Subject: Wood stove for our winter tents

Hello,

We sell tents for winter trips to groups of three to six people. They ask us for a wood stove that heats the tent, cooks on its top and travels on a sled. We would like a folding tent wood stove, sold as a premium product, and expect to sell 2,000 a year.

It should weigh no more than 5.5 kg without the flue. Folded, the body has to go into a sled box 550 x 270 x 120 mm inside; loose pieces may travel beside it. One person in gloves must be able to set it up without tools.

In the tent its feet and body stand on our heat mat, 620 x 300 mm. Please keep at least 110 mm of air under the firebox, and the cooking surface no higher than 400 mm. The top gets to about 400 °C and has to carry an 8 kg pot anywhere on it without tipping or sagging.

It burns logs 400 mm long and 100 mm thick, and ash must rake out through the loading door. Our customers like firelight: give them a view of at least 300 x 110 mm on one long side, and a smaller one at the loading end.

The flue is our own rolled foil pipe, 70 mm in outside diameter. It needs at least 40 mm of support at the stove. Air and draught are set from outside, with no more than 20 N by a gloved hand, and must stay where they are put. Smoke must still have a way out when every control is shut.

A sheet-metal shop will build it. There is no money for press dies at this number, and the final assembly is done by hand.

Regards,
Product manager, winter tents

# The design

**What the brief comes down to**

The hard conflict is between a firebox for 400 mm logs and a box 120 mm deep. I start with a firebox 450 mm long, 220 mm wide and 225 mm high. Allowing 4.8 kg for the stove, 8 kg for the pot and 2 kg for wood, the legs carry 14.8 kg, or 145 N. On level ground, the worst case for one leg is the whole pot and a quarter of the rest: 78 + 67/4 = 95 N.

**Decisions**

1. **A hinged body with a loose top.** A rigid box is 225 mm high and cannot enter the sled box. Loose plug-in panels would pack flat, but one person in gloves would have to hold four of them upright at once. So the walls stay hinged to a shallow tray, and only the top comes off.
   - The end panels pivot 390 mm apart and reach 190 mm from their pivots. Folded, they lie end to end with 10 mm between them.
   - The side walls fold first, one over the other.

2. **Titanium grade 2 sheet, 1 mm thick.** About 4.1 kg of the stove is titanium.
   - The same sheet in stainless steel would weigh 4.1 x 7.9/4.5 = 7.2 kg, and the stove 7.9 kg.
   - Stainless steel thinned by a quarter, to 0.75 mm for most pieces, would still bring the stove to about 6.1 kg, over the limit. Its bending stiffness would be 193 x 0.75³ / 105 = 78% of the titanium's, for 1.3 kg more. In a premium product that is carried, titanium wins.
   - Legs, door hinge leaves, lever and keeper are 1.5 mm, and so is the cooktop. At 400 °C a 10 kg pot is estimated to bring a bare 1 mm top close to yield; 1.5 mm cuts the bending stress to 1/1.5² = 44% and adds about 0.3 kg.

3. **Legs that lock under load.** Upright legs would need a separate lock. These swing 30° past the vertical, until the top edge of each frame's web meets the underside of the tray, and weight presses them there.
   - With 95 N on one foot, 92 mm outboard of the pivot and with the stop 18 mm outboard, the stop takes 95 x 92/18 = 486 N and the pivot 391 N.
   - That is 391/(3 x 1) = 130 MPa of bearing in the tray.
   - The leg's 17 x 1.5 mm flange alone sees 95 x 82/72 = 108 MPa in bending at the stop.

4. **Walls that stand by themselves.** Each end panel pivots 30 mm inboard of its face, so its weight holds its lower edge against the tray. The glass leans the window wall out against the end flanges. The air wall carries a duct inside and tips inward, so a small catch holds it to the rear panel.
   - The cooktop's skirt then ties all four sides together with 0.5 mm of play. A stiffener under the top has flared lips that keep the walls from falling in.
   - Four latches turn over the top's edge. Each lip bears on both sides of its pivot, so lifting the top does not turn the latch open.

5. **A door for logs and ash.** The doorway is 176 x 182 mm, and its sill is only 3 mm above the floor. The tray's front edge turns down, so nothing else stops the rake. The pivots stand 6 mm off the panel and the door's rim, which lets the door swing back 196°, out of the way of the logs.

6. **Air from three places.**
   - The door has eight slots (2,480 mm²) and the tray nine a side (1,170 mm²). Each set has a slotted shutter that moves half a pitch.
   - Warmed secondary air leaves sixteen 3.5 mm holes high in the air wall's duct. They total 154 mm², a twenty-fifth of all inlets, so they need no shutter.
   - An 11 N wave spring on the cool side holds each shutter screw. At a friction of 0.3 on two faces, the door shutter slides with 2 x 0.3 x 11 = 7 N, and a tray shutter, with two screws, with 13 N.

7. **Flue and damper.** The collar's bore is 71 mm. A 60 mm damper disc leaves 1 - (60/71)² = 29% of it open when shut. A coil spring holds the setting, and a crease puts the disc's weight on the rod's axis, so it stays put if the spring slackens. A baffle under the flue hole makes most of the gas enter from the front instead of going straight up.

8. **Glass that the screws cannot crush.** The panes are 4 mm glass-ceramic in 2 mm glass-fibre tape. The frames seat metal to metal and squeeze the tape to 1.5 mm. The side opening is 360 x 134 mm and the door's 141 x 80 mm.

**Making it without dies**

- **Sheet pieces:** laser cut and bent on a press brake, then polished or tumbled. Bends in the 1 mm sheet have a 1 mm inside radius, except the damper disc's crease, which fits the rod; corners have reliefs. The metal stays bare.
- **Stiffeners, duct skin and hinges:** spot welded, so they have flat feet that electrodes can reach.
- **Hinge leaves:** their ears are drilled after bending.
- **Collar:** rolled, seam welded, then TIG welded to its flange.
- **Knob:** turned and cross drilled. **Damper rod and pull ring:** bent wire. **Damper spring:** coiled.
- **Bought:** panes, tape, piano hinges, screws, nuts, washers, small springs, spacers and rivets.

**Order of assembly**

1. Spot weld the ribs and piano hinges to the tray, the walls to their hinges, the duct skin to the air wall, the rear stiffener to the rear panel, and the fixed door hinge leaves to the front panel.
2. Fit the tray shutters, legs, end panels and wall catch, setting the friction at their nuts.
3. Tape the side pane and screw on its frame.
4. Clinch three nuts into the cooktop and weld on its stiffener. Build the damper into the collar, fix the collar with thumb screws and hook in the baffle.
5. Lay on the top and fit the latches, reaching their nuts through the doorway.
6. Build up the door, hang it, and rivet the keeper to the front panel.

**Check against the brief**

| Target | Verdict |
|---|---|
| 5.5 kg without flue | Met: about 4.8 kg |
| Sled box 550 x 270 x 120 mm | Met: body 474 x 235 x 102 mm, latches swung out; top, collar and baffle travel beside it |
| One person, gloves, no tools | Met for tools; handling in gloves to be tested |
| Mat 620 x 300 mm | Met: 551 x 240 mm |
| 110 mm of air below | Met: 127 mm under the end panels |
| Top at 400 mm or less | Met: 360.5 mm |
| 8 kg pot, no tipping | Met: the feet span 546 x 221 mm on the ground. A pot centred on the top's long edge is 1.5 mm outside them, and the stove's own weight holds it |
| 8 kg pot, no sagging at 400 °C | To be tested hot, on the 1.5 mm top |
| Heat for three to six people | To be tested |
| Logs 400 x 100 mm | Met: 443 mm inside, doorway 176 mm wide |
| Ash out through the door | Met: 3 mm sill |
| Views of the fire | Met: 360 x 134 mm, and one in the door |
| 70 mm flue, 40 mm support | Met: 46 mm above the damper rod |
| Controls under 20 N that hold | To be tested: shutters reckoned at 7 and 13 N; the damper, with the flue on its rod, is still to be reckoned. The tray shutters offer a glove only 5.6 mm screw heads, and need a grip that isn't in the model yet |
| Smoke path when shut | Met: over a quarter of the bore |
| 2,000 a year without dies | Met for dies: sheet is laser cut, then braked or rolled. The number isn't shown: the shop has to work out its hours, and the tight bends are unproven |
| Premium price level | Not costed |

**Weak spots**

- At 400 °C even the 1.5 mm top may dish in time under a heavy pot, and the brief allows no sagging. The stove can't be released until its top has been tested hot.
- A bend radius equal to the sheet's thickness, 1 mm or 1.5 mm, is tight even for grade 1, and more so for grade 2. It needs soft annealed sheet and test bends. If they crack, the radii must grow toward the handbook's two thicknesses, and the pieces be redrawn to suit.
- Forced past its open stop, the door starts to bend its hinge leaf and the front panel at an estimated 12 N on its edge. A hand easily pushes harder, so both must be stiffened there before release.
- Springs and washers on the firebox relax with heat, so their nuts need checking. If a control slips when hot, its spring must be of a more heat-resistant alloy.
- The seams and the secondary air cannot be shut, so the fire can be slowed but not starved. Smoke and carbon monoxide may also seep into the tent there: this has to be measured with every control shut, and the seams sealed if they leak.
- The flue stands on the damper rod, and changing the damper's spring means cutting a weld.
- The collar takes no pipe larger than 70 mm.
- The door knob gets hot, an estimated 90 °C, and is worked by its ring with gloves.

design.py (build123d, millimetres) builds the pieces and their assembly, and ends with product, the parts list, where each made piece names the folder of its shop programs. Its other words: bodies: what moves as one, the first standing still; joins: how the copies of a body hold; joints: a tree, each at 0 in the pose drawn; flexible: thin and springy; stops: copies that meet at the end of a range; order: each copy with the way it comes from, and how far; show: about six seconds of the product at work; set: formed after fitting; in_place: wound, tied or threaded where it sits; carries: the load of its use; yearly: how many are made in a year; spec: the ratings, loads, sizes and flows of such a product. Part 1 of 2:

FILE: design.py
"""Folding titanium tent stove, without its flue pipe. The door end is the front (-x); the window is on the near side (-y)."""

from collections import defaultdict
from math import cos, dist, radians, sin, tan

from build123d import *


# Sheet and fastenings
T, R = 1, 1
STOUT = 1.5  # thickness and bend radius of the cooktop, the legs and the door's hinge and catch
SETBACK = T + R  # from an outer face to where its bend begins
RELIEF, TIP = 1, 1.5  # radii at the root of a bend and at the free corners of a lip
HAT_SLOPE, WELD_FOOT = 30, 10  # of the stiffeners
GAP, RUN, PLAY = 0.2, 0.3, 0.5  # in a seam, round a running pin, and between bent or welded pieces
M3_HOLE, M3_WIDE_HOLE, M4_HOLE, RIVET_HOLE = 3.2, 3.6, 4.5, 3.3
M4_CLINCH_HOLE = 5.4
LOCK, WASHER, NUT, THIN_NUT, LOCK_NUT = 0.8, 0.5, 2.4, 1.5, 3.7  # fitted heights
WAVE = 0.6  # room for the wave washer or disc spring that brakes a pivot, set by its nut
SLIDE_SPRING = 1.4  # fitted height of the soft spring that brakes a shutter from outside; a turn of its nut gives 5 N
GLASS, TAPE, PANE_CORNER = 4, 1.5, 2  # a pane lies in 2 mm glass-fibre tape, squeezed by a quarter

# Firebox. Sizes that end in _H are heights above the underside of the tray.
LENGTH, WIDTH, HEIGHT, FLOOR_Z = 450, 220, 225.5, 135
SIDE_Y = WIDTH / 2 - T - WAVE  # outer face of the tray and the side walls
TRAY_H, TRAY_END_H, TRAY_LIP = 40, 30, 7
VENT_X, VENT_H, VENT, VENT_PITCH, VENTS = 94, 15.5, (5.5, 13), 12, 9
VENT_STROKE, VENT_SCREWS = VENT_PITCH / 2, (-63, 58)
SLIDE = (143, 22, 5)  # tray shutter: length, height, lips
RIB_Y, RIB, RIB_RISE = 48, (320, 34), 4  # floor ribs
RIB_CUT, RIB_GRID = (40, 22, 6), (52, 0, 6, 1)  # a grid is two pitches and two counts

# Legs, measured from the pivot along the leg and out toward its web
LEG_X, LEG_H, LEG_LEAN = 180.5, 6, 30
LEG_Y = SIDE_Y + WAVE + STOUT  # outer face of a flange
LEG_WEB, LEG_FLANGE, LEG_EAR = 12.5, 17, 8.5
LEG_WINDOW, LEG_WINDOW_W = (29, 114), 182
LEG_ARCH, LEG_ARCH_Y, LEG_FOOT_Y = 132.5, 63, 86
PEG, PEG_D = (161, 100), 7.5

# End panels
PIVOT_IN, PIVOT_H = 30, 34
END_BOTTOM_H, END_TOP_H = -8, HEIGHT - 1.9  # the top edge bears in the cooktop's bend
END_FLANGE, END_CHEEK = 25, 37
LEAD, LEAD_H = 30, 217  # the top edge is turned in, to lead the cooktop's skirt over it
LEAD_L = (HEIGHT - STOUT - LEAD_H - SETBACK * sin(radians(LEAD))) / cos(radians(LEAD))
LEAD_IN = SETBACK - R * cos(radians(LEAD)) + LEAD_L * sin(radians(LEAD))
HEM_H, HEM = (62, 185), 4  # an open hem
DOORWAY, DOORWAY_H = (176, 182), 95  # the sill lies below the air slots, so that ash rakes out
STIFFENER, STIFFENER_H, STIFFENER_RISE = (166, 66), 131.5, 4
STIFFENER_CUT, STIFFENER_GRID = (10.5, 51, 3.5), (27, 0, 5, 1)

# Side walls
WALL_L, WALL_H = 418, (42, HEIGHT - STOUT)
WALL_HINGE_H, WALL_HINGE_L, WALL_KNUCKLES = 42.5, 376, 23
PIANO_W, PIANO_T, PIANO_PIN, PIANO_K = 25, 0.8, 1.8, 3.4
WINDOW, WINDOW_H = (360, 134, 18), 125.5  # length, height, corner
FRAME = (375, 147, 23)
POCKET = GLASS + 2 * TAPE + T  # depth of a pane frame: the least step from rim to ear that the brake bends
EAR = 10
FRAME_SCREWS = (FRAME[0] + EAR, 50)
SKIN, SKIN_H, SKIN_RISE = (328, 123), 128, 10
SKIN_TAB, SKIN_TAB_GRID = 10, (33.5, 0, 5, 1)
INLET, INLET_H, INLET_GRID = (20, 4), 72.5, (36, 0, 9, 1)  # secondary air enters the wall low
JET_D, JET_H, JET_GRID = 3.5, 180.5, (20, 0, 16, 1)  # and leaves the skin high and warm, a twenty-fifth of all inlets
CATCH_X, CATCH_H, CATCH_GAP = 193, 172, 5  # the air wall's catch stands on a spacer, over the rear panel's hem
CATCH_W, CATCH_NOSE, CATCH_TAIL, CATCH_TAB = 10, 14, 11, 7

# Door. Places across it count toward the hinge.
DOOR, DOOR_DEPTH = 196, 11
PEEP, PEEP_H = (141, 80, 11.5), 123.5  # its window
RETAINER = (156, 93)
RETAINER_SCREWS = (101, RETAINER[1] + EAR)
AIR_Y, AIR_H, AIR_SLOT, AIR_PITCH = 4, 27, (7.5, 43), 17.5
AIR_STROKE = AIR_PITCH / 2
SHUTTER_W, SHUTTER_H, GUIDE_TAB = 168, (2.5, 57.5), 38
KNOB_H, KNOB_D, KNOB_L, KNOB_CHAMFER = 30, 9.5, 5.5, 0.4
KNOB_GAP = SLIDE_SPRING + WASHER
KNOB_THREAD, KNOB_STUD = 3, 9
RING_WIRE, RING_HOLE, RING_AT = 1.5, 2, 3
RING_R, RING_DROP, RING_CORNER, RING_END = 7.5, 5.5, 2.3, 0.5
LEVER_Y, LEVER_H, LEVER_L, LEVER_W = -86, 98, 30, 13
HOOK_RAMP, HOOK_TOP, HOOK_SINK = 7, 5.5, 2.5  # the lever may wedge higher or lower than it is drawn
RIVETS = [(6, -1.5), (6, -19)]  # behind the front face, below the lever's pivot
HINGE_SPAN, PIN_OUT = 126, 6  # the two pivots stand so far off the panel and the rim that the door swings right round
LEAF_W, LEAF_FOOT = 8, 24

# Cooktop, latches and flue
SKIRT = 16
LATCH_IN, LATCH_H, LATCH_LIP, LIP_W = 11.5, 190, (-29, 13), 5
LATCH_GAP = 2.5  # a spacer lifts the latch over the skirt
LATCH_OVER, NOTCH_DEPTH = 5, 3.5  # the cooktop's corner is notched under the lip, from so far past the pivot
LATCH_PLATE = [(-39.5, 23.5, 2.5), (-34.5, 19, 2.5), (-24.5, 28, 1), (2, -16.8, 7.5), (LATCH_LIP[1], 18, 6)]  # corners and their radii
LATCH_SLOTS = [[(7.8, 29.5), (2, 29.5), (7.8, 19.5)],
               [(-2.8, 29.5), (-8.6, 29.5), (1.4, 12.5), (4.8, 16.6)],
               [(-13.4, 29.5), (-19.2, 29.5), (-4.8, 5.2), (-1.4, 9.2)]]
RAMP, FLARE, SHIELD_LIP = 6, 25, 15  # the top stiffener's lips gather a wall or end panel that leans in by 6 mm
SHIELD_L, SHIELD_W, SHIELD_RISE = LENGTH - 2 * (LEAD_IN + PLAY + RAMP), 150, 6
SHIELD_CUT, SHIELD_GRID, SHIELD_GRID_X, SHIELD_FLUE = (30, 52, 8), (60, 70, 5, 2), -65, 80
FLUE_X, FLUE_D, COLLAR_L = 175.5, 70, 55
BORE = FLUE_D + 2 * PLAY  # a 70 mm foil flue pipe slips in, and springs out against the collar
FLANGE_D, FLANGE_SCREW_R = 85, 52
BAFFLE_X, BAFFLE, BAFFLE_DEPTH = 154, (120, 130), 26  # below the top stiffener
HANGERS, BRIDGE = (76, BAFFLE[1] - T, 2, 2), 4  # each of its hooks hangs on the bridge between two slots
HANGER_STEM, HANGER_ARM, HANGER_LIFT, HANGER_SLOT = 6, 3, 1.5, (15, 2)
ROD_D, ROD_UP, ROD_BEND = 3, 7, 4.5
DISC_D = 60  # shut, it leaves over a quarter of the bore, which keeps smoke in the box if the shutters are shut too
CREASE = 18  # brings the disc's weight onto the rod's axis, so that it stays put even if the spring goes slack
SPRING_WIRE, SPRING_D, SPRING_L, SPRING_FREE = 1, 6, 21, 23.5
LOOP = (17, 33)  # the damper's handle

COLLAR_R = BORE / 2 + T
ROD_TIP = -COLLAR_R - THIN_NUT - ROD_D
LOOP_X = COLLAR_R + SPRING_L + T + ROD_BEND
FLANGE_SCREWS = [Rot(0, 0, a) * Pos(FLANGE_SCREW_R, 0) for a in (180, 60, -60)]
AIR_SLOTS = [(k * AIR_PITCH, AIR_H) for k in range(-4, 5) if k]
BOTTOM = (Align.CENTER, Align.CENTER, Align.MIN)


# Sheet-metal features. Every sheet piece has its main face on XY, from z = 0 up.


def edge(x, y, heading, sheet=Plane.XY):
    """A plane on the edge of a sheet, whose y axis points off the sheet."""
    return Plane(sheet.location * Location((x, y), heading - 90))


def flange(start, width, angle, leg=0, radius=R, spread=(0, 0), tip=0, t=T):
    """Adds a bend and a leg, wider than the bend by spread at root and end. Returns the edge where it ends."""
    centre = t + radius if angle > 0 else -radius
    with BuildSketch(start.location * Pos(0, 0, t / 2) * Rot(90, 0, 0)) as section:
        Rectangle(width, t)
    hinge = Axis(start.from_local_coords((0, 0, centre)), start.x_dir * (1 if angle > 0 else -1))
    revolve(section.sketch, hinge, abs(angle))
    root = start.location * Pos(0, 0, centre) * Rot(angle, 0, 0) * Pos(0, 0, -centre)
    if leg:
        near, far = (width / 2 + s for s in spread)
        with BuildSketch(root) as flat:
            add(rounded([(-near, 0), (near, 0), (far, leg, tip), (-far, leg, tip)], 0))
        extrude(flat.sketch, t)
    return Plane(root * Pos(0, leg))


def rounded(points, radius):
    """A polygon with rounded corners; a corner's own radius may follow its x and y."""
    with BuildSketch() as shape:
        Polygon(*[p[:2] for p in points], align=None)
        for x, y, *own in points:
            if r := (own or [radius])[0]:
                fillet(shape.vertices().sort_by_distance((x, y))[0], r)
    face = shape.face()
    return face if face.normal_at().Z > 0 else -face


def octagon(length, height, corner, inset=0):
    x, y, c = length / 2 - inset, height / 2 - inset, corner - inset * (1 - tan(radians(22.5)))
    return [(x, c - y), (x, y - c), (x - c, y), (c - x, y), (-x, y - c), (-x, c - y), (c - x, -y), (x - c, -y)]


def oblong(length, height, inset=0):
    x, y = length / 2 - inset, height / 2 - inset
    return [(x, -y), (x, y), (-x, y), (-x, -y)]


def glazing(frame, inset):
    """The outline inside a pane frame, which has cut corners if its size names them."""
    return (octagon if frame[2:] else oblong)(*frame, inset)


def base(corners, t=T):
    """Adds a floor with a relief at each corner. Returns the edge and the bend's width for each side."""
    with BuildSketch() as floor:
        Polygon(*corners, align=None)
        with Locations(*corners):
            Circle(RELIEF, mode=Mode.SUBTRACT)
    extrude(floor.sketch, t)
    sides = [(Vector(a), Vector(b)) for a, b in zip(corners, corners[1:] + corners[:1])]
    return [(Plane((a + b) / 2, a - b, (0, 0, 1)), (b - a).length - 2 * RELIEF) for a, b in sides]


def pan(corners, depth, t=T):
    """Adds a floor with all its edges turned up, their corners nearly closed. The bend radius equals the thickness."""
    spread = RELIEF + t * tan(radians(180 / len(corners))) - GAP
    return [flange(side, width, 90, depth - 2 * t, radius=t, spread=(spread, spread), t=t) for side, width in base(corners, t)]


def slant(rise, angle):
    """The straight part of a step."""
    return (rise - (2 * R + T) * (1 - cos(radians(angle)))) / sin(radians(angle))


def hat(length, crown, rise, foot, overhang=0):
    """Adds a strip that steps up to a weld foot along each side. Returns the outer edges of the feet."""
    Box(length, crown, T, align=BOTTOM)
    slopes = [flange(edge(0, s * crown / 2, s * 90), length, HAT_SLOPE, slant(rise, HAT_SLOPE)) for s in (1, -1)]
    return [flange(slope, length, -HAT_SLOPE, foot, spread=(overhang, overhang)) for slope in slopes]


# Base


def make_tray():
    with BuildPart() as tray:
        rear, far, front, near = base(oblong(LENGTH - 2 * T, 2 * SIDE_Y, SETBACK))
        spread = RELIEF + R - GAP
        flange(*rear, 90, TRAY_END_H - SETBACK, spread=(spread, spread))  # corners left unwelded
        flange(*front, -90, TRAY_LIP - SETBACK, tip=TIP)  # turned down so that ash rakes out over the low sill
        for side, width in (far, near):
            with BuildSketch(flange(side, width, 90)):
                x, top = width / 2 + spread, TRAY_H - SETBACK
                add(rounded([(-x, 0), (x, 0), (x, top, 8), (-x, top, 8)], 0))
            extrude(amount=T)
        with BuildSketch(Plane.XZ):
            with Locations(*[(s * x, h) for s in (1, -1) for x, h in ((LEG_X, LEG_H), (LENGTH / 2 - PIVOT_IN, PIVOT_H))]):
                Circle(M3_HOLE / 2)
            with Locations((VENT_X, VENT_H)):
                with GridLocations(VENT_PITCH, 0, VENTS, 1):
                    SlotOverall(VENT[1], VENT[0], rotation=90)
                with Locations(*[(x + VENT_STROKE / 2, 0) for x in VENT_SCREWS]):
                    SlotCenterToCenter(VENT_STROKE, M3_HOLE)
        extrude(amount=WIDTH, both=True, mode=Mode.SUBTRACT)
    return tray.part


def make_floor_rib():
    with BuildPart() as rib:
        hat(*RIB, RIB_RISE, WELD_FOOT)
        with BuildSketch():
            with GridLocations(*RIB_GRID):
                add(rounded(octagon(*RIB_CUT), 1))
        extrude(amount=T, mode=Mode.SUBTRACT)
    return rib.part


def make_tray_shutter():
    length, height, lip = SLIDE
    middle = sum(VENT_SCREWS) / 2
    with BuildPart() as shutter:
        with BuildSketch():
            with Locations((middle, 0)):
                Rectangle(length, height - 2 * SETBACK)
            with GridLocations(VENT_PITCH, 0, VENTS, 1):
                SlotOverall(VENT[1], VENT[0], rotation=90, mode=Mode.SUBTRACT)
            with Locations(*[(x, 0) for x in VENT_SCREWS]):
                Circle(M3_HOLE / 2, mode=Mode.SUBTRACT)
        extrude(amount=T)
        for s in (1, -1):
            flange(edge(middle, s * (height / 2 - SETBACK), s * 90), length, 90, lip - SETBACK, tip=TIP)
    return shutter.part


def make_leg_frame():
    """x runs down the leg from the pivot. The web's top edge is the stop under the tray."""
    lean, setback = radians(LEG_LEAN), 2 * STOUT
    y = LEG_Y - setback
    top = (LEG_H + LEG_WEB * sin(lean)) / cos(lean)
    foot = (FLOOR_Z + LEG_H + (LEG_WEB - setback) * sin(lean)) / cos(lean)
    heel = foot - (LEG_FLANGE - setback) * tan(lean)
    with BuildPart() as leg:
        with BuildSketch():
            half = [(top, y), (foot, y), (foot, LEG_FOOT_Y, 3), (LEG_ARCH, LEG_ARCH_Y, 12)]
            add(rounded([(p[0], -p[1], *p[2:]) for p in half] + half[::-1], 0))
            (upper, lower), w = LEG_WINDOW, LEG_WINDOW_W / 2
            add(rounded([(upper, -w), (lower, -w, 28), (lower, w, 28), (upper, w)], 5), mode=Mode.SUBTRACT)
            with Locations((PEG[0], 0)), GridLocations(0, 2 * PEG[1], 1, 2):
                Circle(PEG_D / 2, mode=Mode.SUBTRACT)
        extrude(amount=STOUT)
        for s in (1, -1):
            flange(edge((top + foot) / 2, s * y, s * 90), foot - top, 90, radius=STOUT, t=STOUT)
            with BuildSketch(Plane.XZ.offset(s * (LEG_Y - STOUT / 2))):
                add(rounded([(top, setback), (foot, setback), (heel, LEG_FLANGE, 4), (top, LEG_FLANGE)], 0))
                with BuildLine():
                    ear = CenterArc((0, LEG_WEB), LEG_EAR, 72, 205)
                    Polyline(ear @ 1, (top, setback), (top, LEG_FLANGE), ear @ 0)
                make_face()
                with Locations((0, LEG_WEB)):
                    Circle(M3_HOLE / 2, mode=Mode.SUBTRACT)
            extrude(amount=STOUT / 2, both=True)
    return leg.part


# End panels


def end_panel():
    """The face, with flanges that wrap the tray and the side walls. z points into the stove."""
    low, high = HEM_H
    y, hem_root, shoulder = WIDTH / 2 - SETBACK, END_FLANGE - SETBACK, LEAD_H - RELIEF
    middle = (END_BOTTOM_H + shoulder) / 2
    with BuildPart() as panel:
        with BuildSketch():
            Polygon((-y, END_BOTTOM_H), (y, END_BOTTOM_H), (y, LEAD_H), (-y, LEAD_H), align=None)
            with Locations((y, LEAD_H), (-y, LEAD_H)):
                Circle(RELIEF, mode=Mode.SUBTRACT)
        extrude(amount=T)
        flange(edge(0, LEAD_H, 90), 2 * (y - RELIEF), LEAD, LEAD_L, spread=(RELIEF + R - GAP,) * 2)
        for s in (1, -1):
            side = flange(edge(s * y, middle, 90 - s * 90), shoulder - END_BOTTOM_H, 90)
            with BuildSketch(Plane.ZY.offset(s * (T / 2 - WIDTH / 2))):
                add(rounded([
                    (SETBACK, END_BOTTOM_H), (8, END_BOTTOM_H, 8), (END_FLANGE, 1, 8), (END_CHEEK, 14, 12),
                    (END_CHEEK, 50, 12), (END_FLANGE + 1, low - RELIEF), (hem_root - RELIEF, low - RELIEF),
                    (hem_root - RELIEF, low), (hem_root, low), (hem_root, high), (hem_root - RELIEF, high),
                    (hem_root - RELIEF, END_TOP_H, 2), (LEAD_IN, END_TOP_H, 2), (SETBACK, shoulder)], 0))
                with Locations((PIVOT_IN, PIVOT_H), (LATCH_IN, LATCH_H)):
                    Circle(M3_HOLE / 2, mode=Mode.SUBTRACT)
            extrude(amount=T / 2, both=True)
            flange(edge(s * (middle - (low + high) / 2), hem_root - SETBACK, 90, side), high - low, -180, HEM)
    return panel.part


def make_rear_panel():
    return end_panel()


def make_front_panel():
    with BuildPart() as panel:
        add(end_panel())
        with BuildSketch():
            with Locations((0, DOORWAY_H)):
                RectangleRounded(*DOORWAY, 5)  # plain cut edges
        extrude(amount=T, mode=Mode.SUBTRACT)
        with BuildSketch(Plane.ZY):
            with Locations(*[(x, LEVER_H + h) for x, h in RIVETS]):
                Circle(RIVET_HOLE / 2)
        extrude(amount=WIDTH, mode=Mode.SUBTRACT)
    return panel.part


def make_rear_stiffener():
    with BuildPart() as stiffener:
        hat(*STIFFENER, STIFFENER_RISE, WELD_FOOT)
        with BuildSketch():
            with GridLocations(*STIFFENER_GRID):
                add(rounded(octagon(*STIFFENER_CUT), 1))
        extrude(amount=T, mode=Mode.SUBTRACT)
    return stiffener.part


# Side walls and glazing


def side_wall():
    low, high = WALL_H
    return rounded([(-WALL_L / 2, low), (WALL_L / 2, low), (WALL_L / 2, high), (-WALL_L / 2, high)], 2)


def make_window_wall():
    with BuildPart() as wall:
        with BuildSketch():
            add(side_wall())
            with Locations((0, WINDOW_H)):
                add(rounded(octagon(*WINDOW), 12), mode=Mode.SUBTRACT)
                with GridLocations(*FRAME_SCREWS, 2, 2):
                    Circle(M3_HOLE / 2, mode=Mode.SUBTRACT)
        extrude(amount=T)
    return wall.part


def make_air_wall():
    with BuildPart() as wall:
        with BuildSketch():
            add(side_wall())
            with Locations((0, INLET_H)), GridLocations(*INLET_GRID):
                SlotOverall(*INLET, mode=Mode.SUBTRACT)
            with Locations((CATCH_X, CATCH_H)):
                Circle(M3_HOLE / 2, mode=Mode.SUBTRACT)
        extrude(amount=T)
    return wall.part


def make_wall_catch():
    """The duct skin tips the air wall inward; this turns over the rear panel's flange and keeps the wall up."""
    w = CATCH_W / 2
    with BuildPart() as catch:
        with BuildSketch():
            add(rounded([(-CATCH_TAIL, -w), (CATCH_NOSE, -w, 3), (CATCH_NOSE, w, 3), (-CATCH_TAIL, w)], 0))
            Circle(M3_HOLE / 2, mode=Mode.SUBTRACT)
        extrude(amount=T)
        flange(edge(-CATCH_TAIL, 0, 180), CATCH_W, 90, CATCH_TAB, tip=3)
    return catch.part


def make_duct_skin():
    """A shallow pan with sloping sides. Its lower side ends on the wall, above the hinge."""
    side_length = slant(SKIN_RISE, 45)
    root, flare = RELIEF + 0.4, side_length * cos(radians(45))
    with BuildPart() as skin:
        right, top, left, bottom = base(oblong(*SKIN))
        feet = []
        for (side, width), foot in ((right, 6), (left, 12), (top, WELD_FOOT)):
            slope = flange(side, width, 45, side_length, spread=(root, root + flare))
            feet.append(flange(slope, width + 2 * (root + flare), -45, foot))
        flange(*bottom, 45, side_length + 0.7, spread=(root, root + flare))
        with BuildSketch(feet[0]):
            with GridLocations(*SKIN_TAB_GRID):
                RectangleRounded(SKIN_TAB, SKIN_TAB, 3)  # weld tabs
        extrude(amount=T)
        with Locations((0, JET_H - SKIN_H, T)), GridLocations(*JET_GRID):
            Hole(JET_D / 2)
    return skin.part


def pane_frame(outside, opening, corner, screws, sides):
    """A pan round a pane, with two ears on each of two sides. It seats on the sheet, so the screws can't overload the glass."""
    with BuildPart() as frame:
        rims = pan(glazing(outside, SETBACK), POCKET)
        with BuildSketch():
            add(rounded(octagon(*opening), corner))
        extrude(amount=T, mode=Mode.SUBTRACT)
        for root in [edge(x, -SETBACK, 90, rims[k]) for k in sides for x in (-screws / 2, screws / 2)]:
            with BuildSketch(root):
                with Locations((0, SETBACK)):
                    Rectangle(EAR + 3 * T, 2 * SETBACK + T)
                with Locations((0, -T)):
                    Rectangle(EAR, 2 * T, mode=Mode.SUBTRACT)
            extrude(amount=T, mode=Mode.SUBTRACT)
            with BuildSketch(flange(root, EAR, -90)):
                with BuildLine():
                    tip = CenterArc((0, EAR / 2 - R), EAR / 2, 0, 180)
                    Polyline(tip @ 1, (-EAR / 2, 0), (EAR / 2, 0), tip @ 0)
                make_face()
                with Locations((0, EAR / 2 - R)):
                    Circle(M3_WIDE_HOLE / 2, mode=Mode.SUBTRACT)
            extrude(amount=T)
    return frame.part


def make_pane_frame():
    return pane_frame(FRAME, WINDOW, 12, FRAME_SCREWS[1], (0, 4))


def make_pane_retainer():
    return pane_frame(RETAINER, PEEP, 3, RETAINER_SCREWS[0], (1, 3))


def make_pane(frame):
    with BuildPart() as pane:
        with BuildSketch():
            add(rounded(glazing(frame, T + TAPE), PANE_CORNER))
        extrude(amount=GLASS)
    return pane.part


def make_pane_tape(frame, opening):
    """Folded round the pane's edge, it seals the window and keeps the glass off the metal."""
    with BuildPart() as tape:
        with BuildSketch():
            add(rounded(glazing(frame, T), PANE_CORNER + TAPE))
        extrude(amount=GLASS + 2 * TAPE)
        fillet(tape.edges().filter_by(Plane.XY), TAPE)
        with BuildSketch():
            add(rounded(glazing(frame, (frame[1] - opening[1]) / 2), PANE_CORNER))
        extrude(amount=POCKET, mode=Mode.SUBTRACT)
        with Locations((0, 0, TAPE)):
            add(make_pane(frame), mode=Mode.SUBTRACT)
    return tape.part

# Door


def make_door():
    """Built about its middle; z points into the stove."""
    with BuildPart() as door:
        pan(oblong(DOOR, DOOR, SETBACK), DOOR_DEPTH)
        with BuildSketch(Plane.XY.shift_origin((0, -DOOR / 2))):
            with Locations((0, PEEP_H)):
                add(rounded(octagon(*PEEP), 3))
                with GridLocations(*RETAINER_SCREWS, 2, 2):
                    Circle(M3_HOLE / 2)
            with Locations((LEVER_Y, LEVER_H)):
                Circle(M3_HOLE / 2)
            with Locations((AIR_Y, 0)), Locations(*AIR_SLOTS):
                SlotOverall(AIR_SLOT[1], AIR_SLOT[0], rotation=90)
            with Locations((AIR_Y - AIR_STROKE / 2, KNOB_H)):
                SlotCenterToCenter(AIR_STROKE, KNOB_THREAD + RUN)
            with Locations((AIR_Y - AIR_STROKE / 2, SHUTTER_H[1] + SETBACK / 2)):
                Rectangle(GUIDE_TAB + AIR_STROKE + 2 * PLAY, SETBACK + PLAY)  # guides the shutter's tab
        extrude(amount=T, mode=Mode.SUBTRACT)
    return door.part


def make_door_shutter():
    (low, high), x, tab = SHUTTER_H, SHUTTER_W / 2, GUIDE_TAB / 2
    with BuildPart() as shutter:
        with BuildSketch():
            add(rounded([(-x, low), (x, low), (x, high - 2), (tab, high - 2, 1), (tab, high, 0),
                         (-tab, high, 0), (-tab, high - 2, 1), (-x, high - 2)], 3))
            with Locations(*AIR_SLOTS):
                SlotOverall(AIR_SLOT[1], AIR_SLOT[0], rotation=90, mode=Mode.SUBTRACT)
            with Locations((0, KNOB_H)):
                Circle(M3_HOLE / 2, mode=Mode.SUBTRACT)
        extrude(amount=T)
        flange(edge(0, high, 90), GUIDE_TAB, -90, 2.5, tip=TIP)
    return shutter.part


def make_knob():
    """The stud's plain root runs in the door's slot. The knob gets hot, and is worked by its ring with gloves."""
    with BuildPart() as knob:
        Cylinder(KNOB_D / 2, KNOB_L, align=BOTTOM)
        chamfer(knob.edges().filter_by(GeomType.CIRCLE), KNOB_CHAMFER)
        with Locations((0, 0, -KNOB_STUD)):
            Cylinder(KNOB_THREAD / 2, KNOB_STUD, align=BOTTOM)
        chamfer(knob.edges().group_by(Axis.Z)[0], KNOB_CHAMFER)
        with Locations((0, 0, RING_AT)):
            Cylinder(RING_HOLE / 2, 2 * KNOB_D, rotation=(0, 90, 0), mode=Mode.SUBTRACT)
    return knob.part


def make_pull_ring():
    """A D-ring whose ends are closed into the knob's cross hole with pliers; it hangs toward -y."""
    x, drop = RING_R, -RING_DROP
    with BuildPart() as ring:
        with BuildLine() as path:
            FilletPolyline((RING_END, 0), (x, 0), (x, drop), radius=RING_CORNER)
            CenterArc((0, drop), RING_R, 0, -180)
            FilletPolyline((-x, drop), (-x, 0), (-RING_END, 0), radius=RING_CORNER)
        with BuildSketch(Plane.YZ.offset(RING_END)):
            Circle(RING_WIRE / 2)
        sweep(path=path.wire())
    return ring.part


def make_door_lever():
    """It lies on the door's face, whose edge backs it against a pull."""
    w = LEVER_W / 2
    with BuildPart() as lever:
        with BuildSketch():
            add(rounded([(0, -w), (LEVER_L, -w, 2), (LEVER_L, w, 2), (0, w)], 0))
            Circle(w)
            Circle(M3_HOLE / 2, mode=Mode.SUBTRACT)
        extrude(amount=STOUT)
    return lever.part


def make_keeper():
    """The origin lies in the front face, level with the lever's pivot. The hook's ramp wedges the door shut."""
    hook, seat = -DOOR_DEPTH - STOUT, -LEVER_W / 2
    foot, top = ((hook - (h - seat) * tan(radians(HOOK_RAMP)), h) for h in (seat - HOOK_SINK, HOOK_TOP))
    notch = PLAY + STOUT - DOOR_DEPTH
    with BuildPart() as keeper:
        with BuildSketch():
            add(rounded([(1, seat, 3), (notch, seat, 1), (notch, foot[1], 0.5), (*foot, 0.5), (*top, 1.5), (-18.5, HOOK_TOP, 2),
                         (-18.5, -10, 3), (5, -24, 5), (11, -24), (11, 3.5), (1, 3.5)], 4))
            with Locations(*RIVETS):
                Circle(RIVET_HOLE / 2, mode=Mode.SUBTRACT)
        extrude(amount=STOUT)
    return keeper.part


def hinge_leaf(length, *ends):
    """A strip that is welded on, with a pierced ear at one end or both. The pivot lies along x."""
    setback = 2 * STOUT
    with BuildPart() as leaf:
        Box(length - 2 * setback, LEAF_W, STOUT, align=BOTTOM)
        for s in ends:
            flange(edge(s * (length / 2 - setback), 0, 90 - s * 90), LEAF_W, 90, PIN_OUT + LEAF_W / 2 - setback,
                   radius=STOUT, tip=3.5, t=STOUT)
        with Locations((0, 0, PIN_OUT)):
            Cylinder(M3_HOLE / 2, 2 * length, rotation=(0, 90, 0), mode=Mode.SUBTRACT)
    return leaf.part


def make_frame_leaf():
    return hinge_leaf(LEAF_FOOT, -1)


def make_door_leaf():
    return hinge_leaf(HINGE_SPAN, -1, 1)


# Cooktop and flue


def make_cooktop():
    """Built upside down: z points into the stove."""
    with BuildPart() as top:
        pan(oblong(LENGTH + 2 * (PLAY + STOUT), WIDTH + 2 * (PLAY + STOUT), 2 * STOUT), SKIRT, STOUT)  # corners left unwelded
        with BuildSketch(Plane.XY.shift_origin((FLUE_X, 0))):
            Circle(BORE / 2)
            with Locations(*FLANGE_SCREWS):
                Circle(M4_CLINCH_HOLE / 2)
        extrude(amount=STOUT, mode=Mode.SUBTRACT)
        with BuildSketch():
            x, y = LENGTH / 2 - LATCH_IN + LATCH_OVER, WIDTH / 2 + LATCH_GAP - R - LIP_W - PLAY
            with GridLocations(2 * x + SKIRT, 2 * y + SKIRT, 2, 2):
                RectangleRounded(SKIRT, SKIRT, RELIEF)  # lets the latch's lip swing past the corner
        extrude(amount=NOTCH_DEPTH, mode=Mode.SUBTRACT)
    return top.part


def make_top_stiffener():
    """Its flared lips stand inside the side walls and their ramped ends inside the end panels, so that none falls inward."""
    step = SHIELD_RISE / tan(radians(HAT_SLOPE)) + (2 * R + T) * tan(radians(HAT_SLOPE / 2))
    with BuildPart() as stiffener:
        for foot in hat(SHIELD_L, SHIELD_W, SHIELD_RISE, SIDE_Y - T - PLAY - SETBACK - SHIELD_W / 2 - step, RAMP):
            flange(foot, SHIELD_L + 2 * RAMP, -90 - FLARE, SHIELD_LIP, spread=(0, -RAMP), tip=TIP)
        with BuildSketch():
            with Locations((SHIELD_GRID_X, 0)), GridLocations(*SHIELD_GRID):
                add(rounded(octagon(*SHIELD_CUT), 1))
            SlotCenterPoint((LENGTH / 2, 0), (FLUE_X, 0), SHIELD_FLUE)
            with Locations((BAFFLE_X, 0)), GridLocations(*HANGERS), GridLocations(HANGER_SLOT[0] + BRIDGE, 0, 2, 1):
                RectangleRounded(*HANGER_SLOT, PLAY)
        extrude(amount=T, mode=Mode.SUBTRACT)
    return stiffener.part


def top_latch(hand):
    """Built about its pivot; x times hand points to the stove's end, z toward the stove."""
    inner, outer = LATCH_LIP
    root = HEIGHT - LATCH_H + PLAY - R
    with BuildPart() as latch:
        with BuildSketch():
            add(rounded([(hand * x, y, r) for x, y, r in (*LATCH_PLATE, (outer, root, 0), (inner, root, 0))], 0))
            for slot in LATCH_SLOTS:
                add(rounded([(hand * x, y) for x, y in slot], 0.6), mode=Mode.SUBTRACT)
            Circle(M3_HOLE / 2, mode=Mode.SUBTRACT)
        extrude(amount=T)
        # The cooktop bears on the lip on both sides of the pivot, so a pull on it keeps the latch shut.
        flange(edge(hand * (inner + outer) / 2, root, 90), outer - inner, 90, LIP_W, tip=TIP)
    return latch.part


def make_left_latch():
    return top_latch(1)


def make_right_latch():
    return top_latch(-1)


def make_baffle():
    """A tray that is open to the front. It hangs on four hooks, and is lifted and drawn forward to take it out."""
    x, top, spread = BRIDGE / 2 + PLAY, T + HANGER_ARM, RELIEF + R - GAP
    hook = [(-x - HANGER_STEM, -HANGER_LIFT, 0), (-x, -HANGER_LIFT, 0), (-x, T), (x, T), (x, 0), (x + HANGER_ARM, 0),
            (x + HANGER_ARM, top, 2), (-x - HANGER_STEM, top, 2)]
    with BuildPart() as baffle:
        rear, far, _, near = base(oblong(*BAFFLE, SETBACK))
        for side, width in (rear, far, near):
            flange(side, width, 90, BAFFLE_DEPTH - HANGER_LIFT - SETBACK, spread=(spread, spread), tip=TIP)
        with BuildSketch(*[at * Pos(0, 0, BAFFLE_DEPTH) * Rot(90, 0, 0) for at in GridLocations(*HANGERS)]):
            add(rounded(hook, 0.4))
        extrude(amount=T / 2, both=True)
    return baffle.part


def make_collar():
    with BuildPart() as collar:
        with BuildSketch():
            Circle(COLLAR_R)
            Circle(BORE / 2, mode=Mode.SUBTRACT)
            Rectangle(GAP, FLUE_D, align=(Align.CENTER, Align.MAX), mode=Mode.SUBTRACT)  # butt-welded seam
        extrude(amount=COLLAR_L)
        with Locations((0, 0, ROD_UP)):
            Cylinder(M3_HOLE / 2, 2 * FLUE_D, rotation=(0, 90, 0), mode=Mode.SUBTRACT)
    return collar.part


def make_collar_flange():
    with BuildPart() as ring:
        with BuildSketch() as outline:
            Circle(FLANGE_D / 2)
            with Locations(*FLANGE_SCREWS), Locations((-10, 0)):
                SlotCenterToCenter(20, 13)
            fillet([v for v in outline.vertices() if abs(dist((v.X, v.Y), (0, 0)) - FLANGE_D / 2) < 0.01 and abs(v.Y) > 1], 5)
            Circle(BORE / 2, mode=Mode.SUBTRACT)
            with Locations(*FLANGE_SCREWS):
                Circle(M4_HOLE / 2, mode=Mode.SUBTRACT)
        extrude(amount=T)
    return ring.part


def make_damper_rod():
    """M3 at the tip. The loop lies in the disc's plane and shows how it stands."""
    x0, x1, z = LOOP_X, LOOP_X + LOOP[0], LOOP[1] / 2
    with BuildPart() as rod:
        with BuildLine(Plane.XZ) as path:
            FilletPolyline((ROD_TIP, 0), (x0, 0), (x0, -z), (x1, -z), (x1, z), (x0, z), (x0, ROD_D), radius=ROD_BEND)
        with BuildSketch(Plane.YZ.offset(ROD_TIP)):
            Circle(ROD_D / 2)
        sweep(path=path.wire())
    return rod.part


def make_damper_disc():
    """Two half rounds, with the rod lying in the crease between them."""
    with BuildPart() as disc:
        wing = flange(edge(0, 0, 90), DISC_D, CREASE, radius=ROD_D / 2)
        with BuildSketch(wing, edge(0, 0, -90)):
            Circle(DISC_D / 2)
            split(bisect_by=Plane.XZ, keep=Keep.BOTTOM)
        extrude(amount=T)
    return disc.part


def make_ring(outside, bore, height):
    with BuildPart() as ring:
        Cylinder(outside / 2, height, align=BOTTOM)
        Hole(bore / 2)
    return ring.part


def make_spring_seat():
    return make_ring(SPRING_D + 2, M3_HOLE, T)


def make_damper_spring():
    return make_ring(SPRING_D, SPRING_D - 2 * SPRING_WIRE, SPRING_L)


# Bought parts


def make_pan_screw(length):
    with BuildPart() as screw:
        Cylinder(2.8, 2.4, align=BOTTOM)
        fillet(screw.edges().sort_by(Axis.Z)[-1], 1.2)
        with Locations((0, 0, 2.4)), PolarLocations(0, 2, 0, 180):
            Box(3, 0.7, 3, mode=Mode.SUBTRACT)
        with Locations((0, 0, -length)):
            Cylinder(1.5, length, align=BOTTOM)
    return screw.part


def make_nut(height=NUT):
    with BuildPart() as nut:
        with BuildSketch():
            RegularPolygon(2.75, 6, major_radius=False)
        extrude(amount=height)
        Cone(2.75, 7, height, align=BOTTOM, mode=Mode.INTERSECT)
        Hole(1.5)
    return nut.part


def make_lock_nut():
    with BuildPart() as nut:
        add(make_nut())
        with Locations((0, 0, NUT)):
            Cone(2.7, 2, LOCK_NUT - NUT, align=BOTTOM)
        Hole(1.5)
    return nut.part


def make_dome_nut():
    with BuildPart() as nut:
        with Locations((0, 0, NUT)):
            Cylinder(2.6, 3.6, align=BOTTOM)
        fillet(nut.edges().sort_by(Axis.Z)[-1], 2.4)
        add(make_nut())
        Cylinder(1.5, 3.6, align=BOTTOM, mode=Mode.SUBTRACT)
    return nut.part


def make_clinch_nut():
    with BuildPart() as nut:
        Cylinder(3.95, 2, align=BOTTOM)
        with Locations((0, 0, -0.9)):
            Cylinder(M4_CLINCH_HOLE / 2, 0.9, align=BOTTOM)
        Hole(2)
    return nut.part


def make_thumb_screw():
    with BuildPart() as screw:
        Cylinder(5, 5.5, align=BOTTOM)
        chamfer(screw.edges().filter_by(GeomType.CIRCLE), 0.5)
        with PolarLocations(5, 30):
            Box(0.4, 0.4, 12, rotation=(0, 0, 45), mode=Mode.SUBTRACT)
        with BuildSketch(Plane.XY.offset(5.5)):
            RegularPolygon(1.5, 6, major_radius=False)
        extrude(amount=-2.5, mode=Mode.SUBTRACT)
        with Locations((0, 0, -6)):
            Cylinder(2, 6, align=BOTTOM)
    return screw.part


def make_blind_rivet():
    grip = T + STOUT
    with BuildPart() as rivet:
        with BuildSketch(Plane.XZ):
            with BuildLine():
                head = Polyline((1, 1.3), (1, 0.4), (0, 0.4), (0, -grip - 4.5), (1.5, -grip - 4.5), (2.3, -grip - 1.3), (2.3, -grip),
                                (1.6, -grip), (1.6, 0), (3.35, 0), (3.35, 0.45))
                RadiusArc(head @ 0, head @ 1, 5)
            make_face()
        revolve(axis=Axis.Z)
    return rivet.part


def make_piano_leaf(side):
    """Open flat with its back on z = 0 and the pin along y; the fixed leaf (side -1) holds the pin."""
    roll = WALL_HINGE_L / WALL_KNUCKLES
    pin = Location((0, 0, PIANO_K / 2), (90, 0, 0))
    with BuildPart() as leaf:
        with Locations((side * PIANO_W / 4, 0)):
            Box(PIANO_W / 2, WALL_HINGE_L, PIANO_T, align=BOTTOM)
        with Locations(pin):
            Cylinder(PIANO_K / 2, WALL_HINGE_L)
        with GridLocations(0, 2 * roll, 1, (WALL_KNUCKLES + side) // 2):
            Box(PIANO_K + 0.6, roll + GAP, 3 * PIANO_K, mode=Mode.SUBTRACT)
        with Locations(pin):
            Cylinder(PIANO_PIN / 2 + 0.03 * (side > 0), WALL_HINGE_L, mode=Mode.SUBTRACT if side > 0 else Mode.ADD)
    return leaf.part


# Places. The faces of the firebox have y up and z into the stove; a screw's seat has z out of the work.
BOX = Pos(0, 0, FLOOR_Z)
FLIP, ABOUT = Rot(0, 180, 0), Rot(0, 0, 180)
FRONT = BOX * Plane((-LENGTH / 2, 0, 0), (0, 1, 0), (1, 0, 0)).location
REAR = ABOUT * FRONT
NEAR = BOX * Plane((0, -SIDE_Y, 0), (-1, 0, 0), (0, 1, 0)).location
FAR = ABOUT * NEAR
TOP = BOX * Pos(0, 0, HEIGHT)
UNDER_TOP = TOP * Rot(180, 0, 0)
SHIELD = TOP * Pos(0, 0, -SHIELD_RISE - T - STOUT)
FLUE = TOP * Pos(FLUE_X, 0)
DAMPER = FLUE * Pos(0, 0, T + ROD_UP)
DAMPER_NUT = DAMPER * Pos(-COLLAR_R, 0) * Rot(0, -90, 0)
DOOR_FACE = FRONT * Pos(0, 0, -DOOR_DEPTH)
DOOR_PIN = BOX * Pos(-LENGTH / 2 - PIN_OUT, DOOR / 2 + PIN_OUT, DOOR / 2)
DOOR_EARS = {name: DOOR_PIN * Rot(turn, 0, 0) * Pos(0, 0, HINGE_SPAN / 2 + WAVE) for name, turn in (("upper hinge", 0), ("lower hinge", 180))}
KNOB = DOOR_FACE * Pos(AIR_Y, KNOB_H, -KNOB_GAP) * FLIP
LEVER = DOOR_FACE * Pos(LEVER_Y, LEVER_H) * FLIP
KEEPER = BOX * Pos(-LENGTH / 2, -WIDTH / 2, LEVER_H) * Rot(90, 0, 0)
REAR_LEG = BOX * Pos(LEG_X, 0, LEG_H) * Rot(0, 90 - LEG_LEAN, 0) * Rot(180, 0, 0) * Pos(0, 0, -LEG_WEB)
WALL_HINGES = [wall * Pos(0, WALL_HINGE_H, T) * Rot(0, 0, 90) for wall in (NEAR, FAR)]
LATCH_X, LATCH_Y, PIVOT_X = LENGTH / 2 - LATCH_IN, WIDTH / 2 + LATCH_GAP + T, LENGTH / 2 - PIVOT_IN
ENDS, SIDES = {"front": -1, "rear": 1}, {"near": -1, "far": 1}


def seat(x, y, h):
    """A place on a side of the stove, facing out."""
    return BOX * Pos(x, y, h) * Rot(90 if y < 0 else -90, 0, 0)


CATCH = seat(CATCH_X, SIDE_Y + CATCH_GAP, CATCH_H)
HARDWARE = defaultdict(list)  # piece: its places, each with the name of what it fastens
PLATE, STOUT_PLATE = (None, T), (None, STOUT)
SPRUNG, LOCKED, FLAT = ("Wave washer", WAVE), ("Lock washer", LOCK), ("Washer", WASHER)
DISHED, GLIDING = ("Disc spring", WAVE), [("Slide spring", SLIDE_SPRING), FLAT]


def fasten(name, at, screw, over, under, nut="Lock nut"):
    """A screw, the washers over the seat, the plates and washers under it, and a nut."""
    z = sum(height for _, height in over)
    HARDWARE[screw].append((name, at * Pos(0, 0, z)))
    for piece, height in over + under:
        z -= height
        HARDWARE[piece].append((name, at * Pos(0, 0, z)))
    HARDWARE[nut].append((name, at * Pos(0, 0, z) * FLIP))


for side, s in SIDES.items():
    for end, e in ENDS.items():
        fasten(f"{end} legs", seat(e * LEG_X, s * LEG_Y, LEG_H), "Leg screw", [LOCKED], [STOUT_PLATE, SPRUNG, PLATE])
        fasten(f"{end} panel", seat(e * PIVOT_X, s * WIDTH / 2, PIVOT_H), "Pivot screw", [LOCKED], [PLATE, SPRUNG, PLATE])
        fasten(f"{end} latches", seat(e * LATCH_X, s * LATCH_Y, LATCH_H), "Leg screw",
               [LOCKED, DISHED], [PLATE, ("Latch spacer", LATCH_GAP), PLATE])
    for x in VENT_SCREWS:
        fasten(f"{side} vent", seat(VENT_X + x, s * SIDE_Y, VENT_H), "Pivot screw", GLIDING, [PLATE, PLATE])
for name, at in DOOR_EARS.items():
    fasten(name, at * Pos(0, 0, STOUT), "Pivot screw", [], [STOUT_PLATE, SPRUNG, STOUT_PLATE])
for at in GridLocations(*FRAME_SCREWS, 2, 2):
    fasten("frame", NEAR * Pos(0, WINDOW_H, -T) * at * FLIP, "Screw", [LOCKED, FLAT], [PLATE, PLATE], "Nut")
for at in GridLocations(*RETAINER_SCREWS, 2, 2):
    fasten("retainer", DOOR_FACE * Pos(0, PEEP_H) * at * FLIP, "Screw", [LOCKED, FLAT], [PLATE, PLATE], "Nut")
fasten("lever", LEVER * Pos(0, 0, STOUT), "Pivot screw", [LOCKED, SPRUNG], [STOUT_PLATE, PLATE])
fasten("knob", KNOB * Pos(0, 0, -KNOB_GAP), None, GLIDING, [PLATE, PLATE])  # on its own stud
fasten("catch", CATCH * Pos(0, 0, T), "Catch screw", [DISHED], [PLATE, ("Catch spacer", CATCH_GAP), PLATE])

if __name__ == "__main__":
    rib, shutter, leg = make_floor_rib(), make_tray_shutter(), make_leg_frame()
    left, right, fixed_leaf, moving_leaf = make_left_latch(), make_right_latch(), make_piano_leaf(-1), make_piano_leaf(1)
    screw, pivot_screw, leg_screw, catch_screw = (make_pan_screw(length) for length in (6, 8, 10, 12))
    nut, lock_nut, clinch_nut = make_nut(), make_lock_nut(), make_clinch_nut()
    lock, washer = make_ring(6.2, 3.1, LOCK), make_ring(7, M3_HOLE, WASHER)
    slide_spring, disc_spring = make_ring(4.8, 3.8, SLIDE_SPRING), make_ring(8, M3_HOLE, WAVE)
    latch_spacer, catch_spacer = make_ring(10, M3_HOLE, LATCH_GAP), make_ring(8, M3_HOLE, CATCH_GAP)
    rivet, thumb_screw, frame_leaf = make_blind_rivet(), make_thumb_screw(), make_frame_leaf()
    assembly = Compound(children=[
        BOX * make_tray(),  # Tray-1
        *[BOX * Pos(0, s * RIB_Y, -RIB_RISE - T) * rib for s in (-1, 1)],  # Floor rib
        *[seat(VENT_X, s * (SIDE_Y - T), VENT_H) * Rot(180, 0, 0) * shutter for s in (-1, 1)],  # Tray shutter
        *[turn * REAR_LEG * leg for turn in (ABOUT, Pos())],  # Leg frame
        FRONT * make_front_panel(),  # Front panel-1
        REAR * make_rear_panel(),  # Rear panel-1
        REAR * Pos(0, STIFFENER_H, STIFFENER_RISE + 2 * T) * FLIP * make_rear_stiffener(),  # Rear stiffener-1
        NEAR * make_window_wall(),  # Window wall-1
        NEAR * Pos(0, WINDOW_H, -GLASS - TAPE) * make_pane(FRAME),  # Side pane-1
        NEAR * Pos(0, WINDOW_H, T - POCKET) * make_pane_tape(FRAME, WINDOW),  # Side pane tape-1
        NEAR * Pos(0, WINDOW_H, -POCKET) * make_pane_frame(),  # Pane frame-1
        FAR * make_air_wall(),  # Air wall-1

        FAR * Pos(0, SKIN_H, SKIN_RISE + 2 * T) * FLIP * make_duct_skin(),  # Duct skin-1
        CATCH * make_wall_catch(),  # Wall catch-1
        *[at * fixed_leaf for at in WALL_HINGES],  # Wall hinge fixed leaf
        *[at * moving_leaf for at in WALL_HINGES],  # Wall hinge moving leaf
        DOOR_FACE * Pos(0, DOOR / 2) * make_door(),  # Door-1
        DOOR_FACE * Pos(0, PEEP_H, T + TAPE) * make_pane(RETAINER),  # Door pane-1
        DOOR_FACE * Pos(0, PEEP_H, T) * make_pane_tape(RETAINER, PEEP),  # Door pane tape-1
        DOOR_FACE * Pos(0, PEEP_H, T + POCKET) * FLIP * make_pane_retainer(),  # Pane retainer-1
        DOOR_FACE * Pos(AIR_Y, 0, T) * make_door_shutter(),  # Door shutter-1
        KNOB * make_knob(),  # Knob-1
        KNOB * Pos(0, 0, RING_AT) * make_pull_ring(),  # Pull ring-1
        LEVER * make_door_lever(),  # Door lever-1
        KEEPER * make_keeper(),  # Keeper-1
        *[KEEPER * Pos(x, h, STOUT) * rivet for x, h in RIVETS],  # Blind rivet
        *[at * Pos(PIN_OUT, 0, LEAF_FOOT / 2) * Rot(0, -90, 0) * frame_leaf for at in DOOR_EARS.values()],  # Frame leaf
        DOOR_PIN * Pos(0, -PIN_OUT) * Rot(-90, 0, 90) * make_door_leaf(),  # Door leaf-1
        UNDER_TOP * make_cooktop(),  # Cooktop-1
        SHIELD * make_top_stiffener(),  # Top stiffener-1
        *[wall * Pos(LATCH_X, LATCH_H, SIDE_Y - LATCH_Y) * left for wall in (NEAR, FAR)],  # Left latch
        *[wall * Pos(-LATCH_X, LATCH_H, SIDE_Y - LATCH_Y) * right for wall in (NEAR, FAR)],  # Right latch
        SHIELD * Pos(BAFFLE_X, 0, -BAFFLE_DEPTH) * make_baffle(),  # Baffle-1
        FLUE * make_collar_flange(),  # Collar flange-1
        FLUE * Pos(0, 0, T) * make_collar(),  # Collar-1
        *[FLUE * at * Pos(0, 0, T) * thumb_screw for at in FLANGE_SCREWS],  # Thumb screw
        *[FLUE * at * Pos(0, 0, -STOUT) * FLIP * clinch_nut for at in FLANGE_SCREWS],  # Clinch nut
        DAMPER * make_damper_rod(),  # Damper rod-1
        DAMPER * Rot(-90 - CREASE / 2, 0, 0) * Pos(0, 0, -ROD_D / 2 - T) * make_damper_disc(),  # Damper disc-1
        DAMPER * Pos(COLLAR_R, 0) * Rot(0, 90, 0) * make_damper_spring(),  # Damper spring-1
        DAMPER * Pos(COLLAR_R + SPRING_L, 0) * Rot(0, 90, 0) * make_spring_seat(),  # Spring seat-1
        DAMPER_NUT * make_nut(THIN_NUT),  # Thin nut-1
        DAMPER_NUT * Pos(0, 0, THIN_NUT) * make_dome_nut(),  # Dome nut-1
        *[at * screw for _, at in HARDWARE["Screw"]],  # Screw
        *[at * pivot_screw for _, at in HARDWARE["Pivot screw"]],  # Pivot screw
        *[at * leg_screw for _, at in HARDWARE["Leg screw"]],  # Leg screw
        *[at * catch_screw for _, at in HARDWARE["Catch screw"]],  # Catch screw
        *[at * lock for _, at in HARDWARE["Lock washer"]],  # Lock washer
        *[at * washer for _, at in HARDWARE["Washer"]],  # Washer
        *[at * washer for _, at in HARDWARE["Wave washer"]],  # Wave washer
        *[at * slide_spring for _, at in HARDWARE["Slide spring"]],  # Slide spring
        *[at * disc_spring for _, at in HARDWARE["Disc spring"]],  # Disc spring
        *[at * latch_spacer for _, at in HARDWARE["Latch spacer"]],  # Latch spacer
        *[at * catch_spacer for _, at in HARDWARE["Catch spacer"]],  # Catch spacer
        *[at * nut for _, at in HARDWARE["Nut"]],  # Nut
        *[at * lock_nut for _, at in HARDWARE["Lock nut"]],  # Lock nut
    ])


def hardware(name, *pieces, side=0):
    """The copies of these pieces (of all, if none is named) in one fastening, on one side of the stove or on both."""
    return [f"{piece}-{k + 1}" for piece in pieces or filter(None, HARDWARE)
            for k, (fastening, at) in enumerate(HARDWARE[piece]) if fastening == name and side * at.position.Y >= 0]


def both(piece):
    return [f"{piece}-1", f"{piece}-2"]


def put(copies, way=(0, 0, 1), travel=30):
    return {"put": [copies] if isinstance(copies, str) else copies, "from": way, "travel": travel}


def group(name, steps, way, travel=60):
    return [{"group": name, "steps": steps}, put("@" + name, way, travel)]


def stack(name, out, *pieces, side=0, travel=12):
    """Puts in these pieces of one fastening in turn, from the face that looks along out."""
    return [put(hardware(name, piece, side=side), out, travel) for piece in pieces]


def screw_up(name, out, *pieces, side=0):
    """Washers and screw from the one face, the last piece, a nut, from the other."""
    return [*stack(name, out, *pieces[:-1], side=side), *stack(name, [-v for v in out], pieces[-1], side=side)]


def fit_latch(name, s, latch, over, spacer):
    """A latch or catch is gathered on its screw, which then goes through the sheet; a nut, passed through the doorway, sets the friction."""
    inward = (0, -s, 0)
    gathered = [*stack(name, inward, *over, side=s), put(latch, inward), *stack(name, inward, spacer, side=s)]
    nut = {"put": hardware(name, "Lock nut", side=s), "path": [[0, -30 * s, 0], [0, 0, -30], [-LENGTH, 0, 0]]}
    return [*group(latch.lower(), gathered, (0, s, 0), 20), nut]


def glaze(pane, way):
    return group(pane.lower(), [put(f"{pane}-1"), {"put": [f"{pane} tape-1"], "in_place": "wound"}], way, 30)


def hinge(name, on, at, axis, limit=None, start=0, **more):
    travel = {"range": [start, limit]} if limit else {}
    return {"name": name, "type": "hinge", "on": on, "moves": name, "at": list(at.position), "axis": axis, **travel, **more}


def slide(name, on, at, axis, limit, **more):
    return {**hinge(name, on, at, axis, limit, **more), "type": "slide"}


def stop(joint, at, *between):
    return {"joint": joint, "at": at, "between": list(between)}


X, Y, Z, NEG_X, NEG_Y, NEG_Z = (1, 0, 0), (0, 1, 0), (0, 0, 1), (-1, 0, 0), (0, -1, 0), (0, 0, -1)
LATCHES = {("front", "near"): "Left latch-1", ("rear", "far"): "Left latch-2",
           ("rear", "near"): "Right latch-1", ("front", "far"): "Right latch-2"}
DOOR_OPEN, DOOR_BACK, LEVER_UP, LATCH_SHUT, LATCH_OPEN, CATCH_OPEN, LIFT = 120, 196.5, 90, -1, 105, 90, 230
AIR_WALL_DOWN, WINDOW_WALL_DOWN, END_DOWN, LEGS_UP = 101, 91, 91, 90 + LEG_LEAN
UNLATCHED = {f"{end} {side} latch": LATCH_OPEN for end, side in LATCHES}
TOP_OFF = {**UNLATCHED, "cooktop": LIFT, "wall catch": CATCH_OPEN}
WALLS_DOWN = {**TOP_OFF, "air wall": AIR_WALL_DOWN, "window wall": WINDOW_WALL_DOWN}

TITANIUM = "titanium grade 2"
SHEET_AND_WIRE = [
    "Tray", "Floor rib", "Tray shutter", "Leg frame", "Front panel", "Rear panel", "Rear stiffener", "Window wall",
    "Pane frame", "Air wall", "Duct skin", "Door", "Pane retainer", "Door shutter", "Door lever", "Keeper", "Frame leaf",
    "Door leaf", "Cooktop", "Top stiffener", "Left latch", "Right latch", "Baffle", "Collar flange", "Collar",
    "Damper rod", "Damper disc", "Spring seat", "Wall catch"]
STAINLESS = {"material": "stainless steel 304", "finish": "stainless steel"}
SPRINGY = {**STAINLESS, "material": "stainless spring steel 301"}
HARDENED = {**STAINLESS, "material": "stainless steel 420"}  # a clinch nut must be harder than the titanium
GLASS_FIBRE = {"material": "glass-fibre fabric", "finish": "light grey fabric"}
PIANO_HINGE = {"bought": "titanium piano hinge 25 x 0.8, 376 long, undrilled", "material": TITANIUM, "finish": TITANIUM}

product = {
    "name": "Folding titanium tent wood stove",
    "yearly": 2000,
    "pieces": {
        **{name: {"folder": name.lower().replace(" ", "_"), "material": TITANIUM, "finish": TITANIUM} for name in SHEET_AND_WIRE},
        "Knob": {"folder": "knob", **STAINLESS},
        "Damper spring": {"folder": "damper_spring", **SPRINGY},
        "Pull ring": {"folder": "pull_ring", **SPRINGY},
        # The panes are glass-ceramic, since plain glass would crack
        "Side pane": {"bought": "glass-ceramic stove pane 370 x 142 x 4", "material": "glass", "finish": "clear", "grams": 525},
        "Door pane": {"bought": "glass-ceramic stove pane 151 x 88 x 4", "material": "glass", "finish": "clear", "grams": 133},
        "Side pane tape": {"bought": "glass-fibre stove glass tape 15 x 2, 550 C, 990 long", **GLASS_FIBRE, "grams": 18},
        "Door pane tape": {"bought": "glass-fibre stove glass tape 15 x 2, 550 C, 480 long", **GLASS_FIBRE, "grams": 9},
        "Wall hinge fixed leaf": {**PIANO_HINGE, "grams": 25},
        "Wall hinge moving leaf": {**PIANO_HINGE, "grams": 21},
        # Screws are A2-70, and go in with anti-seize
        "Screw": {"bought": "ISO7045 M3x6", **STAINLESS},
        "Pivot screw": {"bought": "ISO7045 M3x8", **STAINLESS},
        "Leg screw": {"bought": "ISO7045 M3x10", **STAINLESS},
        "Catch screw": {"bought": "ISO7045 M3x12", **STAINLESS},
        "Nut": {"bought": "ISO4032 M3", **STAINLESS},
        "Thin nut": {"bought": "ISO4035 M3", **STAINLESS},
        "Lock nut": {"bought": "all-metal prevailing-torque lock nut M3, DIN 980 V", **STAINLESS, "grams": 0.5,
                     "threads": [{"male": False, "d": 3, "pitch": 0.5, "from": [0, 0, 0], "to": [0, 0, LOCK_NUT]}]},
        "Dome nut": {"bought": "DIN1587 M3", **STAINLESS},
        "Clinch nut": {"bought": "CLINCH M4", **HARDENED},
        "Washer": {"bought": "ISO7089 M3", **STAINLESS},
        "Wave washer": {"bought": "DIN137 M3", **SPRINGY},
        # A tray shutter slides with about 13 N, the door's with 7 N; a top latch turns with 9 N at its tab, the wall catch with 14 N
        "Slide spring": {"bought": "multi-turn wave spring for bore 5, shaft 3.5, free height 2.5, 10 N/mm, 11 N at 1.4",
                         **STAINLESS, "material": "stainless spring steel 17-7 PH", "grams": 0.1, "flexible": True},
        "Disc spring": {"bought": "disc spring 8 x 3.2 x 0.5, free height 0.7, 230 N at 0.6", **SPRINGY, "grams": 0.2, "flexible": True},
        "Latch spacer": {"bought": "stainless round spacer 3.2 x 10 x 2.5", **STAINLESS, "grams": 1.4},
        "Catch spacer": {"bought": "stainless round spacer 3.2 x 8 x 5", **STAINLESS, "grams": 1.7},
        "Lock washer": {"bought": "spring lock washer M3, DIN 127 B, 3.1 x 6.2 x 0.8", **SPRINGY, "grams": 0.1},
        "Blind rivet": {"bought": "stainless blind rivet 3.2 x 6, dome, grip 0.5 to 3", **STAINLESS, "grams": 0.6, "set": True},
        "Thumb screw": {"bought": "knurled thumb screw M4 x 6, head 10 x 5.5", **STAINLESS, "grams": 3.7,
                        "threads": [{"male": True, "d": 4, "pitch": 0.7, "from": [0, 0, 0], "to": [0, 0, -6]}]},
    },
